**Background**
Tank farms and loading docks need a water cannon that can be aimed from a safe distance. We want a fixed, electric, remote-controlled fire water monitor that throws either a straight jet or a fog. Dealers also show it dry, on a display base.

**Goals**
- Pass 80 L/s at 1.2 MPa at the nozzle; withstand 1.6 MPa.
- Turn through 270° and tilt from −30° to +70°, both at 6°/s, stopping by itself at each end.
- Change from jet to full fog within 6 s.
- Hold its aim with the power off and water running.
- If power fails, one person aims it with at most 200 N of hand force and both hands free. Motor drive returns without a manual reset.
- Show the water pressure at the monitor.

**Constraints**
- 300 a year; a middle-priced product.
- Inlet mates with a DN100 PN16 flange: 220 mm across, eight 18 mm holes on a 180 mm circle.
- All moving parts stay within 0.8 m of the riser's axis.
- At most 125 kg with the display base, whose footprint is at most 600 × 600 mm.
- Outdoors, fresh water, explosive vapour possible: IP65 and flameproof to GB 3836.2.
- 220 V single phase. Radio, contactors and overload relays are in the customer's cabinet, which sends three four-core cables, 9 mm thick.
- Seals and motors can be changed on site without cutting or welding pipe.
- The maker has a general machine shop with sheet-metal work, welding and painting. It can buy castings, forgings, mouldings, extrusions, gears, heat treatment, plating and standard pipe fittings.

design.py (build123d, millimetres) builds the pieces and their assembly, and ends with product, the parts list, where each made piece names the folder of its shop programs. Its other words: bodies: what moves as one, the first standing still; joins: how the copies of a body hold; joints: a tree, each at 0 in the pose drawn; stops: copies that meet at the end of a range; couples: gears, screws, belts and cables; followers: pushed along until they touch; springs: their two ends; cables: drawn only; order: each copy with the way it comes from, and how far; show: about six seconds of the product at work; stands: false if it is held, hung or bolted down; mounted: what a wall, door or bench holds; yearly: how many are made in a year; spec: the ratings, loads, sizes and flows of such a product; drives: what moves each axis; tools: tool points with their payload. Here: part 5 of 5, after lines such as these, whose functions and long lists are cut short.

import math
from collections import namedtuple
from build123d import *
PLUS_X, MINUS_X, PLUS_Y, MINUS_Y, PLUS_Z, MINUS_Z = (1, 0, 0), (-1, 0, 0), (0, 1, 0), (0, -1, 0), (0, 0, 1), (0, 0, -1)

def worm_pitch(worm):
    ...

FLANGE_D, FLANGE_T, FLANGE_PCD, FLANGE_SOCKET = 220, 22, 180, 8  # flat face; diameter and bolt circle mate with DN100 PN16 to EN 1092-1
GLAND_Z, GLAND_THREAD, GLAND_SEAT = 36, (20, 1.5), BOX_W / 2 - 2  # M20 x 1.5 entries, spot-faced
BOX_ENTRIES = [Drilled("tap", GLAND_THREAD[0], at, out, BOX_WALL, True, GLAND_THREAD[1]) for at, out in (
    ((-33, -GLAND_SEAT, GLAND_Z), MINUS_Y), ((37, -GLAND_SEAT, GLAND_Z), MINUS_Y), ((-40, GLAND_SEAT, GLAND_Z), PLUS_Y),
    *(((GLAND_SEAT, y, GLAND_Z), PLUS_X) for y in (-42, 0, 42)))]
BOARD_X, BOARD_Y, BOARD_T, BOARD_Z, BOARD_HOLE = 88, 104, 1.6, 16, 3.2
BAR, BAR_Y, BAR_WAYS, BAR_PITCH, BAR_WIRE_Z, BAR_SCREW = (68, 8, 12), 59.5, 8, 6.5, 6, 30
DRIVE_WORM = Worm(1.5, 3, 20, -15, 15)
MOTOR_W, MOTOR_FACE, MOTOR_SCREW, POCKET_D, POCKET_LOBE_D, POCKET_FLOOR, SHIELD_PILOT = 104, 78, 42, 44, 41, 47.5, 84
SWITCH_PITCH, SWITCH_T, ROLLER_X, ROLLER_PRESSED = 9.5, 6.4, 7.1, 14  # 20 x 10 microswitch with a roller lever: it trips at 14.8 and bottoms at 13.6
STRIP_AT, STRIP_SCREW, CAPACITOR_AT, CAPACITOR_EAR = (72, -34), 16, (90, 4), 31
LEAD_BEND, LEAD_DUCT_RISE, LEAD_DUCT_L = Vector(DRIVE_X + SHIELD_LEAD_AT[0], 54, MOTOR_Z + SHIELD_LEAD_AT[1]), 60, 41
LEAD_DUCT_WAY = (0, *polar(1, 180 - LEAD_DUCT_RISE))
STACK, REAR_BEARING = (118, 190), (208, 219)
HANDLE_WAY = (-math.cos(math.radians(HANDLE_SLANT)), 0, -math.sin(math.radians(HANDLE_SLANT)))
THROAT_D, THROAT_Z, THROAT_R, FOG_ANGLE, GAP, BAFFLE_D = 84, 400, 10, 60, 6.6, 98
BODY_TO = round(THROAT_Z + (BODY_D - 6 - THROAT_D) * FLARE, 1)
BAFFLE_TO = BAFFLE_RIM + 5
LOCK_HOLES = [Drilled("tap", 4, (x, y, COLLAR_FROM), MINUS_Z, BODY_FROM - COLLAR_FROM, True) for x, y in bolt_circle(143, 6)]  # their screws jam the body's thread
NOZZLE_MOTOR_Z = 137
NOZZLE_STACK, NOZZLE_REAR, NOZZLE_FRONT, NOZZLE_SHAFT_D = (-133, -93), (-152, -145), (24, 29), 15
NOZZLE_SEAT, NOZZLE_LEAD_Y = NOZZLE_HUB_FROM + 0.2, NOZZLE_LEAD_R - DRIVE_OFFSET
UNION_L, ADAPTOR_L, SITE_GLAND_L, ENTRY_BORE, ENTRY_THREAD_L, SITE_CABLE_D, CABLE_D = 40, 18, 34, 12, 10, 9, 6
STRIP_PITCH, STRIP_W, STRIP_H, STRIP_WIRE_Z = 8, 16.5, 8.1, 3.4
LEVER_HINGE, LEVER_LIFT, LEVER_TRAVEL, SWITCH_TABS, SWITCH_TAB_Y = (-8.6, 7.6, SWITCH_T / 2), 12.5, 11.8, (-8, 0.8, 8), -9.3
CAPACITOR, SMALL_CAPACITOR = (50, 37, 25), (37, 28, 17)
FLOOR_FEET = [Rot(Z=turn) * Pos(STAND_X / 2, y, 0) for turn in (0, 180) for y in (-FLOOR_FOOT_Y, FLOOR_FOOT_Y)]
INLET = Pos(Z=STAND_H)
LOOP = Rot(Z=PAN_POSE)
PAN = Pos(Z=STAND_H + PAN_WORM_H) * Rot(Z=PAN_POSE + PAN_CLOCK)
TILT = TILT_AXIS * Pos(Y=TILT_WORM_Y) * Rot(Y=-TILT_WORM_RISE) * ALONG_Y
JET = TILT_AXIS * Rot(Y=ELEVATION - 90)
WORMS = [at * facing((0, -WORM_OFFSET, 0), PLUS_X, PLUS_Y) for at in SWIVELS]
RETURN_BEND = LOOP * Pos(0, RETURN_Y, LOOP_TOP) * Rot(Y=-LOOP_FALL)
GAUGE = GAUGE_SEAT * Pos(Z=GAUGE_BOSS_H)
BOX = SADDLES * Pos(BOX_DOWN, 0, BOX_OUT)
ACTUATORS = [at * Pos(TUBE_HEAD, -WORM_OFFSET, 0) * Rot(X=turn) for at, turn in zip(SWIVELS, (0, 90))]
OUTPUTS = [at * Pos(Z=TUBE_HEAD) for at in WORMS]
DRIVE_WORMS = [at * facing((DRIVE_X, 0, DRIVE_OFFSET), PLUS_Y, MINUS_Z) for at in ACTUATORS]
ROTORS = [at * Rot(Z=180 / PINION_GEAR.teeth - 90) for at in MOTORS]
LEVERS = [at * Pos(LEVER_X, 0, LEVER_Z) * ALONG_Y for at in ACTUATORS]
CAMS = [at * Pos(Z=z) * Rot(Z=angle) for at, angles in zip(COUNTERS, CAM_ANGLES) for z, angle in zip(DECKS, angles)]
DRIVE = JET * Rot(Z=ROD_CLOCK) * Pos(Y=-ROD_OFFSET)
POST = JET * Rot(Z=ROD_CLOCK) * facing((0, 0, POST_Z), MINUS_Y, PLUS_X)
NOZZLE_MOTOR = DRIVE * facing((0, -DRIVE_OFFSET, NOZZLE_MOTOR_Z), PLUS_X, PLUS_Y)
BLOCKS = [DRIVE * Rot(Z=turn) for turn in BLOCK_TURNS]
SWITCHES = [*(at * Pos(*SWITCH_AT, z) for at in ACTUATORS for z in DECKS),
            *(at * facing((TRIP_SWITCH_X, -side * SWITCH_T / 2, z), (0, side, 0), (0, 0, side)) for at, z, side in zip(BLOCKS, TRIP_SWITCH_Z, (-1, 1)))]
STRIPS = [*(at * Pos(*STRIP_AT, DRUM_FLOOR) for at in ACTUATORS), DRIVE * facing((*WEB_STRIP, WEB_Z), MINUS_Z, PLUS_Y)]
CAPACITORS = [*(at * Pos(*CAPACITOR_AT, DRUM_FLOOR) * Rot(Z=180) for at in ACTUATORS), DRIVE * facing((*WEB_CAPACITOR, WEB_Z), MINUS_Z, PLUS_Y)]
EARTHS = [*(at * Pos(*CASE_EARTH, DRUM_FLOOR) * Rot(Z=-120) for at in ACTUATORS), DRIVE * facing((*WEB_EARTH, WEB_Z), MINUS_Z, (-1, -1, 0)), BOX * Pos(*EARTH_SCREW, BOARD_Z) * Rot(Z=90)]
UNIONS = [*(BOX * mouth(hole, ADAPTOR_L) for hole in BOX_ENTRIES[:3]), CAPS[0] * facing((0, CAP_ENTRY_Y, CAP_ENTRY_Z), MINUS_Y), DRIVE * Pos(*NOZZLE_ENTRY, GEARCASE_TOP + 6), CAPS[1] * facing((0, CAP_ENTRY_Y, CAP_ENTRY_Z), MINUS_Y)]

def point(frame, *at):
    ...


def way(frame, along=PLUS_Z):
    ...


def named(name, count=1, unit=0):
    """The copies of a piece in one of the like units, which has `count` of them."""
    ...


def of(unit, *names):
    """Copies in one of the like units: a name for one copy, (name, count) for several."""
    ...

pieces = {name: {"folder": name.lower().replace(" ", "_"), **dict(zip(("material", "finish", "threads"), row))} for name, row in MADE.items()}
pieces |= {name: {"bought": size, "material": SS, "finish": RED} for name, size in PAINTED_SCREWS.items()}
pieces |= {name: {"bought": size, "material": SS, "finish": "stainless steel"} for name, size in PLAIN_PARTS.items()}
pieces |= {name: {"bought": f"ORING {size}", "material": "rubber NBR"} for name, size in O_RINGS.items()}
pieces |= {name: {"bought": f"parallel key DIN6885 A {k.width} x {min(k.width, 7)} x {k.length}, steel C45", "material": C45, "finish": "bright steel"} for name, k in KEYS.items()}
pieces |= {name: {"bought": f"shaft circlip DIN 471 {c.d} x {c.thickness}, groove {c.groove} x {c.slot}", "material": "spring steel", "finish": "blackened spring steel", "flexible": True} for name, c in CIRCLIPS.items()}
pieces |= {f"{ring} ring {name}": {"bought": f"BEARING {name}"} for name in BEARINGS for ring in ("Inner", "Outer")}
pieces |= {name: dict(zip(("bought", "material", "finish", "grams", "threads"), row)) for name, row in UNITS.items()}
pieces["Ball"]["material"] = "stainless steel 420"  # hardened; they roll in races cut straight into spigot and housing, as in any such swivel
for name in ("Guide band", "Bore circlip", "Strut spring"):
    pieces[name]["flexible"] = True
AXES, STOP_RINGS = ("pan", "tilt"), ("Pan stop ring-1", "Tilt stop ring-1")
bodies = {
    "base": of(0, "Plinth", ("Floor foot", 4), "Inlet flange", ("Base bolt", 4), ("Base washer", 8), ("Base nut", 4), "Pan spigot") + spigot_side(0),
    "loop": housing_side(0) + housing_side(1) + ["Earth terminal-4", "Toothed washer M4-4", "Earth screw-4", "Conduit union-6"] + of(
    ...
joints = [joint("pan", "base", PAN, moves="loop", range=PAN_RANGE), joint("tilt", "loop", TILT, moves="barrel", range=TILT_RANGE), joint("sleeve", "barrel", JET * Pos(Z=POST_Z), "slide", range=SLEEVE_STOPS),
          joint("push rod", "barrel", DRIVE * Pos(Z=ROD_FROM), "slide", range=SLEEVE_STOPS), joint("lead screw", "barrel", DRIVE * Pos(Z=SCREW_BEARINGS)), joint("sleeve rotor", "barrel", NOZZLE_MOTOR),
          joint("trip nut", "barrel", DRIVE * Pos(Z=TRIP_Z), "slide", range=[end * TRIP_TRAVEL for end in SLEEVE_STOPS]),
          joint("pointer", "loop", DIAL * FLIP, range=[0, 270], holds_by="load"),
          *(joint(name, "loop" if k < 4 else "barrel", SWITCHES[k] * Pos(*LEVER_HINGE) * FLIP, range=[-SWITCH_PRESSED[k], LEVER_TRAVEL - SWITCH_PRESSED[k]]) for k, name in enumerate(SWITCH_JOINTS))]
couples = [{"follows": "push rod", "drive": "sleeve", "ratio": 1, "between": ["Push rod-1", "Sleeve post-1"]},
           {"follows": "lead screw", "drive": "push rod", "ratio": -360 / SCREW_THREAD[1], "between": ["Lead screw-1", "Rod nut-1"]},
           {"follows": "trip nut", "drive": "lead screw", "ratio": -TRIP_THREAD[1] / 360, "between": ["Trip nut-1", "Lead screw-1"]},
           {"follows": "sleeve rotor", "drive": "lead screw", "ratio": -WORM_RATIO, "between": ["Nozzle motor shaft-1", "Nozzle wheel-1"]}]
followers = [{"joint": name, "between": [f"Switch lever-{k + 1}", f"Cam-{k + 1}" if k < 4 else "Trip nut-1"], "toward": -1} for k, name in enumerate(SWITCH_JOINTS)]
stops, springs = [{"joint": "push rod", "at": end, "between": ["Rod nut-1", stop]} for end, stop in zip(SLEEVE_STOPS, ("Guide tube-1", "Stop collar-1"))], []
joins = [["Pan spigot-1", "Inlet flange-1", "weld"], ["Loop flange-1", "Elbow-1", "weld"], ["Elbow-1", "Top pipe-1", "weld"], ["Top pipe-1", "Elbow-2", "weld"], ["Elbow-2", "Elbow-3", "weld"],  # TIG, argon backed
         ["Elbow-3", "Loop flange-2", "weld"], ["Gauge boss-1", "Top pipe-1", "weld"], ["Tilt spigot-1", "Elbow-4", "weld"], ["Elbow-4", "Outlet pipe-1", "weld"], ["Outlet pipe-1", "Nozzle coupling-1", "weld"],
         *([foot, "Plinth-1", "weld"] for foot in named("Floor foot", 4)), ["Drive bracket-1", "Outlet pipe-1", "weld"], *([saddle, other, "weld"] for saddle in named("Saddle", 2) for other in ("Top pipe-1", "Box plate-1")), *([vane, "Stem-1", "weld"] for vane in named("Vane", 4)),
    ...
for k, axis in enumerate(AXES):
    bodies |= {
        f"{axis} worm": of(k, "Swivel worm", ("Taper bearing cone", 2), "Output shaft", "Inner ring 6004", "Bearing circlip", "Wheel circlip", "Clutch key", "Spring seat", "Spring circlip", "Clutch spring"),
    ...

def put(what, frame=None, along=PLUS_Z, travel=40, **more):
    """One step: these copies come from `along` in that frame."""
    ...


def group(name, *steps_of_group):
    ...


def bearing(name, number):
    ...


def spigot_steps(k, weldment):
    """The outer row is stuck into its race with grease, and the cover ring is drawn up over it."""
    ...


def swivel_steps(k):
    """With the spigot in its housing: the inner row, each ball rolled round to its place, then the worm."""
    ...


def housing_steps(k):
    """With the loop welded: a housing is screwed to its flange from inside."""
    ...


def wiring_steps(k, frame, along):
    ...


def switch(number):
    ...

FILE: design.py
def actuator_steps(k):
    at, out, axis, n = ACTUATORS[k], OUTPUTS[k], AXES[k], k + 1
    beside_the_cams = [way(at, (0, -3, 0)), way(at, (0, 0, 45))]
    return [
        group(f"{axis} output shaft", put(of(k, "Output shaft")), put(bearing(6004, n), out, MINUS_Z, 30), put(of(k, "Bearing circlip"), out, MINUS_Z, 15)),
        group(f"{axis} drive wheel", put(of(k, "Drive wheel")), put(of(k, "Strut plate"), out, travel=12)),
        group(f"{axis} strut", put(of(k, "Strut")), put(of(k, "Strut peg"), at, PLUS_Y, 8), put(of(k, "Strut spring"), at, PLUS_Y, 8), put(of(k, "Strut pin"), at, MINUS_Y, 15)),
        group(f"{axis} clutch", put(of(k, "Fork")), put(of(k, "Fork peg"), at, PLUS_Y, 12), put(f"@{axis} strut", path=[way(at, (0, -8, 0)), way(at, (-25, 0, 0))]), put(of(k, "Fork pin"), at, MINUS_Y, 20),
              put(of(k, "Clutch"), at, PLUS_Z, 40)),
        group(f"{axis} lever", put(of(k, "Lever shaft")), put(of(k, "Lever seal"), at, PLUS_Y, 100), put(of(k, "Lever handle"), LEVERS[k], HANDLE_WAY, 25)),
        group(f"{axis} end cover", put(of(k, "Handwheel shaft")), put(of(k, "Pilot bush"), out, MINUS_Z, 25), put(of(k, "Handwheel seal"), out, travel=45), put(of(k, "End cover"), out, travel=55)),
        group(f"{axis} drive worm", put(of(k, "Drive worm")), put(bearing(688, n), at, MINUS_Y, 8), put(bearing(6202, 2 * n), at, PLUS_Y, 45), put(of(k, "Worm circlip"), at, PLUS_Y, 35)),
        group(f"{axis} shield", put(of(k, "Motor shield")), put(of(k, "Lead bush"), at, PLUS_Y, 42)),
        group(f"{axis} rotor", put(of(k, "Motor shaft")), put(of(k, "Rotor"), at, MINUS_Y, 140), put(bearing(6202, 2 * n - 1), at, PLUS_Y, 15), put(bearing(6000, n), at, MINUS_Y), put(f"@{axis} shield", at, MINUS_Y),
              put(of(k, "Pinion key"), ROTORS[k], PLUS_X, 5), put(of(k, "Pinion"), at, MINUS_Y, 18), put(of(k, "Pinion circlip"), at, MINUS_Y, 5)),
        group(f"{axis} stator", put(of(k, "Motor shell")), put(of(k, "Stator"), at, MINUS_Y, 120)),
        # The lead is drawn through the bush as the motor is closed, and potted from the bush's open nose; a wire pulls it up the duct as the motor goes on the case.
        group(f"{axis} motor", put(f"@{axis} stator"), put(f"@{axis} rotor", at, MINUS_Y, 135), put(of(k, ("Shield screw", 2)), at, MINUS_Y, 20)),
        group(f"{axis} gland", put(of(k, "Gland ring")), put(of(k, "Worm seal"), out, MINUS_Z, 10), put(of(k, "Gland seal"), out, travel=10)),
        group(f"{axis} cap", put(of(k, "Actuator cap")), put(of(k, "Cap seal"), at, MINUS_Z, 18)),  # the ring is stuck on with grease
        group(f"{axis} counter", put(of(k, "Counter shaft")), put(of(k, "Counter wheel"), at, travel=90)),
        *(group(f"cam {s + 1}", put(f"Cam-{s + 1}"), put(f"Cam screw-{s + 1}", CAMS[s], PLUS_Y, 8)) for s in (2 * k, 2 * k + 1)),
        *(group(f"switch {s + 1}", put(f"Switch carrier-{s + 1}"), put(switch(s + 1), at, travel=5), put(named("Switch screw", 2, s), at, travel=12)) for s in (2 * k, 2 * k + 1)),
        group(f"{axis} actuator", put(of(k, "Actuator case")), put(f"@{axis} output shaft", out, MINUS_Z, 140), put(f"@{axis} drive wheel", out, travel=75),
              put(of(k, "Wheel circlip"), out, travel=55), put(of(k, "Clutch key"), path=[way(out, (4, 0, 0)), way(out, (0, 0, 50))]), put(f"@{axis} lever", at, MINUS_Y, 105), put(f"@{axis} clutch", out, travel=55),
              put(of(k, ("Fork screw", 2)), out, travel=45), put(of(k, "Clutch spring"), out), put(of(k, "Spring seat"), out, travel=20), put(of(k, "Spring circlip"), out, travel=20),
              put(f"@{axis} end cover", out, travel=25), put(of(k, ("End screw", 4)), out, travel=20), put(of(k, "Handwheel key"), out, PLUS_X, 8), put(of(k, "Handwheel"), out),
              put(of(k, "Handwheel washer"), out, travel=20), put(of(k, "Handwheel nut"), out, travel=20),
              put(f"@{axis} drive worm", at, PLUS_Y, 125, lead=DRIVE_WORM.starts * worm_pitch(DRIVE_WORM), at=point(DRIVE_WORMS[k])), put(of(k, "Bore circlip"), at, PLUS_Y),
              put(of(k, "Gear key"), path=[way(DRIVE_WORMS[k], (5, 0, 0)), way(at, (0, 25, 0))]), put(of(k, "Spur gear"), at, PLUS_Y, 25), put(of(k, "Gear circlip"), at, PLUS_Y, 12),
              put(f"@{axis} motor", at, PLUS_Y, 30), put(named("Toothed washer M6", 4, k), at, PLUS_Y), put(of(k, ("Motor screw", 4)), at, PLUS_Y),
              put(f"@{axis} counter", at, MINUS_Z, 135), put(of(k, "Counter circlip"), at, travel=45), put(of(k, "Counter plug"), at, MINUS_Z, 20), *(put(f"@cam {2 * k + s}", at) for s in (1, 2)),
              put(f"@switch {2 * n - 1}", path=beside_the_cams), put(of(k, ("Carrier spacer", 2)), at), put(f"@switch {2 * n}", path=beside_the_cams), put(of(k, ("Carrier washer", 2)), at),
              put(of(k, ("Carrier screw", 2)), at, travel=50), *wiring_steps(k, at, PLUS_Z),
              put(of(k, "Capacitor"), at, travel=45), put(of(k, "Capacitor screw"), at), put(f"@{axis} cap", at, travel=20),
              put(named("Toothed washer M6", 4, k + 2), at, travel=22), put(of(k, ("Cap screw", 4)), at, travel=22),
              put(of(k, "Cap label"), at, travel=5), put(of(k, "Nameplate"), at, MINUS_Y, 5), put(f"@{axis} gland", out, MINUS_Z, 18), put(of(k, ("Foot stud", 2)), out, MINUS_Z, 15))]


def swivel_mounting(k):
    return [put(f"@{AXES[k]} actuator", OUTPUTS[k], travel=25), put(of(k, ("Foot screw", 2)), OUTPUTS[k], MINUS_Z, 22),
            *(put(nut, path=[way(OUTPUTS[k], (0, 0, -7.5)), way(OUTPUTS[k], (-10, side * 20, 0)), way(OUTPUTS[k], (-50, 0, 0))]) for nut, side in zip(named("Foot nut", 2, k), (1, -1))),
            put(of(k, "Worm shim"), WORMS[k], MINUS_Z, 10), put(of(k, "Tail cap"), WORMS[k], MINUS_Z, 10), put(of(k, ("Tail screw", 4)), WORMS[k], MINUS_Z, 18)]


order = [
    *spigot_steps(0, [put("Inlet flange-1"), put("Pan spigot-1", PAN, travel=20)]),
    *spigot_steps(1, [put("Elbow-4"), put("Tilt spigot-1", TILT), put("Outlet pipe-1", JET), put("Drive bracket-1", DRIVE, MINUS_Y), put("Nozzle coupling-1", JET)]),
    group("loop", put("Top pipe-1"), put("Gauge boss-1", LOOP), put(named("Saddle", 2), BOX), put("Elbow-1", LOOP, MINUS_Y), put("Elbow-2", LOOP, PLUS_Y), put("Elbow-3", RETURN_BEND, MINUS_X),
          put("Loop flange-1", PAN, MINUS_Z), put("Loop flange-2", TILT, MINUS_Z), put("Box plate-1", BOX), *housing_steps(0), *housing_steps(1)),
    *actuator_steps(0), *actuator_steps(1),
    group("lead screw", put("Lead screw-1"), put(bearing(6001, 2), DRIVE, MINUS_Z, 100), put(bearing(6001, 1), DRIVE, MINUS_Z, 100), put("Screw key-1", DRIVE, PLUS_X, 8)),
    group("nozzle shield", put("Nozzle motor shield-1"), put("Motor seal-1", NOZZLE_MOTOR, travel=10), put("Shield seal-1", NOZZLE_MOTOR, travel=16)),
    group("nozzle rotor", put("Nozzle motor shaft-1"), put("@nozzle shield", NOZZLE_MOTOR, MINUS_Z, 105), put("Nozzle rotor-1", NOZZLE_MOTOR, MINUS_Z, 65),
          put(bearing(608, 1), NOZZLE_MOTOR, MINUS_Z, 12), put(bearing(688, 3), NOZZLE_MOTOR, travel=8)),
    group("nozzle stator", put("Nozzle motor shell-1"), put("Nozzle stator-1", NOZZLE_MOTOR, travel=75)),
    group("nozzle motor", put("@nozzle stator"), put("@nozzle rotor", NOZZLE_MOTOR, travel=85)),  # its lead, too, is potted from outside once it is closed
    *(group(f"switch {s + 5}", put(f"Switch block-{s + 1}"), put(switch(s + 5), at, MINUS_Y, 5), put(named("Trip switch screw", 2, s), at, MINUS_Y, 12)) for s, at in enumerate(BLOCKS)),
    group("partition", put("Switch bracket-1"), put("Trip guide-1", DRIVE, MINUS_Z, 6), *wiring_steps(2, DRIVE, MINUS_Z), put("Nozzle capacitor-1", DRIVE, MINUS_Z), put("Capacitor screw-3", DRIVE, MINUS_Z)),
    group("guide tube", put("Guide tube-1"), put("Rod seal-1", DRIVE, travel=10)),
    group("nozzle drive", put("Nozzle gearcase-1"), put("@lead screw", DRIVE, travel=110), put("Nozzle wheel-1", DRIVE, MINUS_Z, 90), put("Wheel nut-1", DRIVE, MINUS_Z, 55), put("Screw seal-1", DRIVE, MINUS_Z, 42),
          put("Oil plug-3", DRIVE, PLUS_X, 10), put("@nozzle motor", NOZZLE_MOTOR, MINUS_Z, 120, lead=DRIVE_WORM.starts * worm_pitch(DRIVE_WORM), at=point(NOZZLE_MOTOR)),
          put(named("Toothed washer M4", 4, 2), NOZZLE_MOTOR, MINUS_Z, 18), put(named("Shell screw", 4), NOZZLE_MOTOR, MINUS_Z, 18), put("@partition", DRIVE, MINUS_Z, 45), put(named("Web screw", 4), DRIVE, MINUS_Z, 45),
          put("Trip nut-1", DRIVE, MINUS_Z, 35), *(put(f"@switch {s + 5}", path=[way(at, (-3, 0, 0)), way(at, (0, 0, -40))]) for s, at in enumerate(BLOCKS)),
          put(named("Carrier washer", 4, 1), DRIVE, MINUS_Z, 5), put(named("Block screw", 4), DRIVE, MINUS_Z, 45), put("Gearcase cover-1", DRIVE, MINUS_Z, 30),
          put(named("Toothed washer M4", 4, 1), DRIVE, MINUS_Z, 15), put(named("Gearcase screw", 4), DRIVE, MINUS_Z, 15), put("@guide tube", DRIVE, travel=90), put("Nameplate-3", DRIVE, MINUS_Y, 5), put("Conduit union-5", DRIVE, travel=15)),
    group("spider", put("Stem-1"), *(put(vane, JET * Rot(Z=45 + 90 * k), PLUS_X, 20) for k, vane in enumerate(named("Vane", 4)))),
    group("nozzle body", put("Nozzle body-1"), put("@spider", JET, MINUS_Z, 200), put("Baffle-1", JET), put("Baffle nut-1", JET, travel=20), put("Sleeve seal-1", JET), put("Guide band-1", JET, MINUS_Z, 90), put("Guide band-2", JET, travel=20)),
    group("gauge", put(["Gauge-1", "Gauge dial-1", "Gauge pointer-1"])),
    group("box cover", put("Box cover-1"), put("Cover seal-1", BOX, MINUS_Z, 16), put("Box label-1", BOX, travel=5)),
    put("Plinth-1"), *(put(foot, at, PLUS_X) for foot, at in zip(named("Floor foot", 4), FLOOR_FEET)), put("@pan spigot", INLET), *(put(washer, INLET, travel=10) for washer in named("Base washer", 4)), *(put(bolt, INLET, travel=47) for bolt in named("Base bolt", 4)),
    put(named("Base washer", 4, 1), INLET, MINUS_Z, 25), put(named("Base nut", 4), INLET, MINUS_Z, 25),
    put("@loop", PAN, travel=105), *swivel_steps(0), put("@tilt spigot", TILT, MINUS_Z, 105), *swivel_steps(1), *swivel_mounting(0), *swivel_mounting(1),
    put("@nozzle drive", DRIVE, MINUS_Z, 110), put(named("Bracket washer", 4), DRIVE, travel=10), put(named("Bracket screw", 4), DRIVE, travel=22), put("Rod nut-1", DRIVE, travel=60),
    put("Stop collar-1", DRIVE, travel=35), put("Collar screw-1", DRIVE, travel=50), put("Push rod-1", DRIVE, travel=55), put("Sleeve post-1", POST, MINUS_Z, 25),
    put("Coupling seal-1", JET, travel=10), put("@nozzle body", JET, travel=190),
    *(put(screw, path=[way(JET, (0, 0, -12)), way(JET, (0.3 * hole.at[0], 0.3 * hole.at[1], 0))]) for screw, hole in zip(named("Lock screw", 6), LOCK_HOLES)), put("Sleeve-1", JET, travel=135), put("Post washer-1", POST, travel=5), put("Post screw-1", POST, travel=52),
    put("@gauge", GAUGE, travel=15), put("Junction box-1", BOX), put(named("Box bolt", 2), BOX, travel=28), put(named("Box nut", 2), BOX, MINUS_Z, 13),
    put("Terminal board-1", BOX, travel=65), put(named("Board screw", 4), BOX, travel=65), *(put(copy, BOX, travel=65) for copy in of(3, "Earth terminal", "Toothed washer M4", "Earth screw")),

    put("Earth bar-1", BOX, travel=65), put(named("Bar screw", 2), BOX, travel=70), *(put(copy, BOX, PLUS_Y, 14) for copy in of(0, ("Bonding washer", 2), "Bonding screw")),
    *(put(name, BOX, hole.out, 14) for name, hole in zip(named("Entry adaptor", 3) + named("Site gland", 3), BOX_ENTRIES)),
    *(put(f"Conduit union-{k + 1}", UNIONS[k], travel=14) for k in (0, 1, 2, 3, 5)), put("@box cover", BOX, travel=20)]


# ---------------------------------------------------------------- cables
# Supply: 220 V single phase, 3.1 A with all three running, from the control cabinet (radio receiver, three pairs of reversing contactors, overload relays, latching stop button that drops them all).
# Each of three site cables, 4 x 1 mm2, brings neutral and two switched lives to the terminal board, where each live has its fuse, T2A or T1A, and its earth to the earth bar.
# The glands clamp them; outside, the installer hangs them in a slack loop of 1.5 m for the pan range
#   pan motor     180 W, 1.3 A   X1 to X4, short conduit, cap of the pan actuator
#   sleeve motor   60 W, 0.5 A   X2 to X5, long conduit across the tilt axis, nozzle gearcase
#   tilt motor    180 W, 1.3 A   X3 to X6, conduit behind the loop, cap of the tilt actuator
# In each drive a live runs from the terminal strip through its own limit switch to one winding, the capacitor lies across the two windings, and earth goes to the case.
CONDUIT_D, LEAD_D, WIRE_D = 18, 4.5, 1.6
TERMINAL_X, TERMINAL_Y, TERMINAL_Z = 30, (-28, 0, 28), BOARD_Z + BOARD_T + 4  # the board's screw terminals


def stations(body, frame, *points):
    return [(body, Vector(point(frame, *at))) for at in points]


def cable(d, finish, route, first=None, last=None):
    """A cable that runs smoothly through a list of (body, point); first and last are its directions at the ends."""
    at = [p for _, p in route]
    legs = [(b - a).normalized() for a, b in zip(at, at[1:])]
    ways = [Vector(first) if first else legs[0], *((a + b).normalized() for a, b in zip(legs, legs[1:])), Vector(last) if last else legs[-1]]
    return {"d": d, "finish": finish, "through": [[body, [round(v, 1) for v in p], [round(v, 3) for v in w]] for (body, p), w in zip(route, ways)]}


def pole(number, side):
    """Where a wire enters the terminal strip, in the strip's own frame."""
    return (number - 3.5) * STRIP_PITCH, side * STRIP_W / 2, STRIP_WIRE_Z


def wire(body, finish, start, between, end):
    return cable(WIRE_D, f"{finish} plastic", [*stations(body, *start), *stations(body, *between), *stations(body, *end)])


def tab(number, which):
    return SWITCHES[number], (SWITCH_TABS[which], SWITCH_TAB_Y, SWITCH_T / 2), (SWITCH_TABS[which], SWITCH_TAB_Y - 3, SWITCH_T / 2)


def actuator_wiring(k):
    at, strip = ACTUATORS[k], STRIPS[k]
    wires = [wire("loop", "brown", tab(2 * k + s, which), (at, (x, -18, z)), (strip, Vector(pole(number, 1)) + (0, 4, 1), pole(number, 1)))
             for s, which, number, x, z in ((0, 2, 1, 46, 64), (1, 2, 2, 50, 73), (0, 0, 4, 40, 68), (1, 0, 5, 44, 78))]
    wires += [wire("loop", "black", (CAPACITORS[k], (x, CAPACITOR[1] / 2, 18)), (at, (CAPACITOR_AT[0] - x, -21, 73)), (strip, Vector(pole(number, 1)) + (0, 3, 3), pole(number, 1))) for number, x in ((4, 12), (5, 4))]
    wires.append(wire("loop", "green", (EARTHS[k], (11, 0, 1.7), (16, 0, 2)), (at, (96, -44.5, 61.4)), (strip, pole(6, -1))))
    lead = [*stations("loop", strip, (4, 4, 13)), *stations("loop", at, (82, -20, 90), (90, 4, 100), (100, 26, 89), (LEAD_BEND.X, 27, 70), *(LEAD_BEND + Vector(LEAD_DUCT_WAY) * up for up in (44, 26, 8)),
                                                            *((LEAD_BEND.X, y, LEAD_BEND.Z) for y in (LEAD_BEND.Y + 8, MOTOR_FACE, STACK[0] - 15)))]
    return [*wires, cable(LEAD_D, "black plastic", lead)]


def nozzle_wiring():
    strip = STRIPS[2]
    wires = [wire("barrel", "brown", tab(4 + s, which), (DRIVE, *between), (strip, Vector(pole(number, 1)) + (0, 5, 1), pole(number, 1)))
             for s, which, number, *between in ((0, 2, 1, (-8, -48, 90), (-22, -54, 105)), (0, 0, 2, (-8, -45, 103)), (1, 0, 4, (-40, -8, 95), (-27, -22, 102)), (1, 2, 5, (-39, -7, 108), (-29, -15, 107)))]
    wires += [wire("barrel", "black", (CAPACITORS[2], (-SMALL_CAPACITOR[0] / 2, y, 12)), (DRIVE, (6, -59, z), *between), (strip, Vector(pole(number, 1)) + (0, 5, 2), pole(number, 1)))
              for number, y, z, *between in ((2, -4, 103, (-14, -54, 107)), (4, -9, 106, (-14, -49, 109), (-22, -38, 110)))]
    wires.append(wire("barrel", "green", (EARTHS[2], (11, 0, 1.7)), (DRIVE, (-31, -18, 113.4)), (strip, pole(6, 1))))
    lead = [*stations("barrel", strip, (-4, -4, 13), (-3, -4, 17)), *stations("barrel", DRIVE, (-48, -26, 95), (-47, -9, 105), (-46, -8, 126), *((x, NOZZLE_LEAD_Y, NOZZLE_MOTOR_Z) for x in (-55, NOZZLE_SEAT + 8, NOZZLE_SEAT, NOZZLE_STACK[1] + 9)))]
    return [*wires, cable(LEAD_D, "black plastic", lead)]


def earth_wiring():
    """The green cores leave their sheaths beside the board and run round it to the bar: three from the site, three to the drives, and one to the box's own screw."""
    def to_bar(number, side, lane):
        x = side * (number + 0.5) * BAR_PITCH
        return BOX, (side * 36, 41 + 2 * lane, BOARD_Z + 8), (x + side * 3, 43 + 2 * lane, BOARD_Z + 7), (x, BAR_Y - BAR[1] / 2, BOARD_Z + BAR_WIRE_Z)

    cores = [wire("loop", "green", (BOX, (side * (TERMINAL_X + 11), y, TERMINAL_Z + 1)), (BOX, *((side * (47 + 2 * lane), along, BOARD_Z + 2) for along in (y + 6, 37))), to_bar(lane, side, lane))
             for side in (1, -1) for lane, y in enumerate(TERMINAL_Y)]
    return [*cores, wire("loop", "green", (EARTHS[3], (11, 0, 1.7), (16, 0, 2)), (BOX, (52, 45, 21)), to_bar(3, 1, 3))]


def union(number, body, *heights):
    return stations(body, UNIONS[number], *((0, 0, z) for z in heights))


CONDUITS = [  # from the box: unions at both ends, and the way between them
    (0, 3, "loop", stations("loop", Location(), (103, -90, 458), (82, -215, 386), (130, -274, 356))),
    # 900 long, so that a level jet leaves it bends of R75
    (1, 4, "barrel", stations("loop", Location(), (111, -81, 409), (9, -216, 423), (-120, -286, 475)) + stations("barrel", Location(), (-308, -250, 543), (-407, -146, 539), (-415, -95, 509))),
    (2, 5, "loop", stations("loop", Location(), (95, 372, 500), (-40, 415, 540), (-225, 405, 600)))]
IN_THE_BOX = [[(-52, -32, 25), (-55, -52, 33), (-36, -70, GLAND_Z)], [(-56, -2, 27), (-58, -22, 48), (-20, -42, 52), (26, -54, 42)], [(-54, 32, 25), (-58, 52, 33), (-42, 70, GLAND_Z)]]
IN_THE_DRIVES = [stations("loop", ACTUATORS[0], (70, -38, 119), (66, -24, 98)) + stations("loop", STRIPS[0], (-12, -4, 13)),
                 stations("barrel", DRIVE, (-52, 16, 135), (-54, 5, 114), (-55, -10, 103)) + stations("barrel", STRIPS[2], (12, -6, 14)),
                 stations("loop", ACTUATORS[1], (68, 10, 122), (62, -26, 104)) + stations("loop", STRIPS[1], (-12, -4, 13))]
cables = [*actuator_wiring(0), *actuator_wiring(1), *nozzle_wiring(), *earth_wiring()]
for (start, end, body, between), y, boxed, inside, entry in zip(CONDUITS, TERMINAL_Y, IN_THE_BOX, IN_THE_DRIVES, BOX_ENTRIES[3:]):
    run = [*union(start, "loop", UNION_L), *between, *union(end, body, UNION_L)]
    conduit = cable(CONDUIT_D, "black rubber", run, way(UNIONS[start]), way(UNIONS[end], MINUS_Z))
    near = cable(CABLE_D, "grey plastic", stations("loop", BOX, (-TERMINAL_X - 5, y, TERMINAL_Z), *boxed) + union(start, "loop", -ADAPTOR_L - ENTRY_THREAD_L, 0, UNION_L), way(BOX, MINUS_X))
    far = cable(CABLE_D, "grey plastic", union(end, body, UNION_L, 0, -ENTRY_THREAD_L) + inside)
    tail = stations("loop", BOX, (TERMINAL_X + 5, y, TERMINAL_Z), (58, (y + entry.at[1]) / 2, 30), *((GLAND_SEAT + out, entry.at[1], GLAND_Z) for out in (-ENTRY_THREAD_L, 0, SITE_GLAND_L - 4)))
    cables += [conduit, {**near, "through": near["through"][:-1] + conduit["through"] + far["through"][1:]}, cable(SITE_CABLE_D, "black rubber", tail, way(BOX, PLUS_X))]

product = {
    "name": "Electric remote-controlled fire water monitor, 80 L/s",
    "yearly": 300,
    "pieces": pieces, "bodies": bodies, "joins": joins, "joints": joints, "couples": couples, "followers": followers, "stops": stops, "springs": springs, "cables": cables, "order": order,
    # Pan and tilt: 1.2 N m x 1387 x 0.21, at 1400 rpm. Sleeve: 0.2 N m x 10.7 on a lead of 2 mm x 0.15, at 2800 rpm. The last worm or screw of each locks itself.
    "drives": [*({"joint": axis, "by": of(k, "Stator", "Rotor"), "rated": 350, "peak": 500, "speed": 6} for k, axis in enumerate(AXES)),
               {"joint": "sleeve", "by": ["Nozzle stator-1", "Nozzle rotor-1"], "rated": 1000, "peak": 1500, "speed": 8.7}],
    "tools": [{"on": "Nozzle body-1", "at": point(JET, 0, 0, BODY_TO), "payload_kg": 6}],  # the water in the barrel; the jet's reaction crosses both axes and stands under "loads"
    "stands": False, "mounted": ["Inlet flange-1"],  # in service the flange is bolted to the fire main; on its plinth it stands only dry, and bolted to the floor
    "show": [{"move": {"pan": 70, "tilt": -35}, "seconds": 1.5}, {"move": {"sleeve": -40}, "seconds": 0.8}, {"move": {"pan": -75, "tilt": -60}, "seconds": 2},
             {"move": {"sleeve": 0, "tilt": 15}, "seconds": 1.2}, {"move": {"pan": 0, "tilt": 0}, "seconds": 1}],
    "spec": {"grams": 112000,
             "volts": 220, "watts": 650, "ip": 65, "mates": [["Inlet flange-1", f"PCD {FLANGE_PCD}"]],
             "loads": [{"on": "Nozzle body-1", "newtons": 5200, "way": way(JET, MINUS_Z), "at": point(JET, 0, 0, THROAT_Z)}, {"in": "Top pipe-1", "bar": 16}],
             "flows": [{"of": "water", "bar": 16, "in": point(INLET, 0, 0, 4), "out": point(JET, 62, 0, BAFFLE_TO + 8), "bore": GAP - 1}]}}
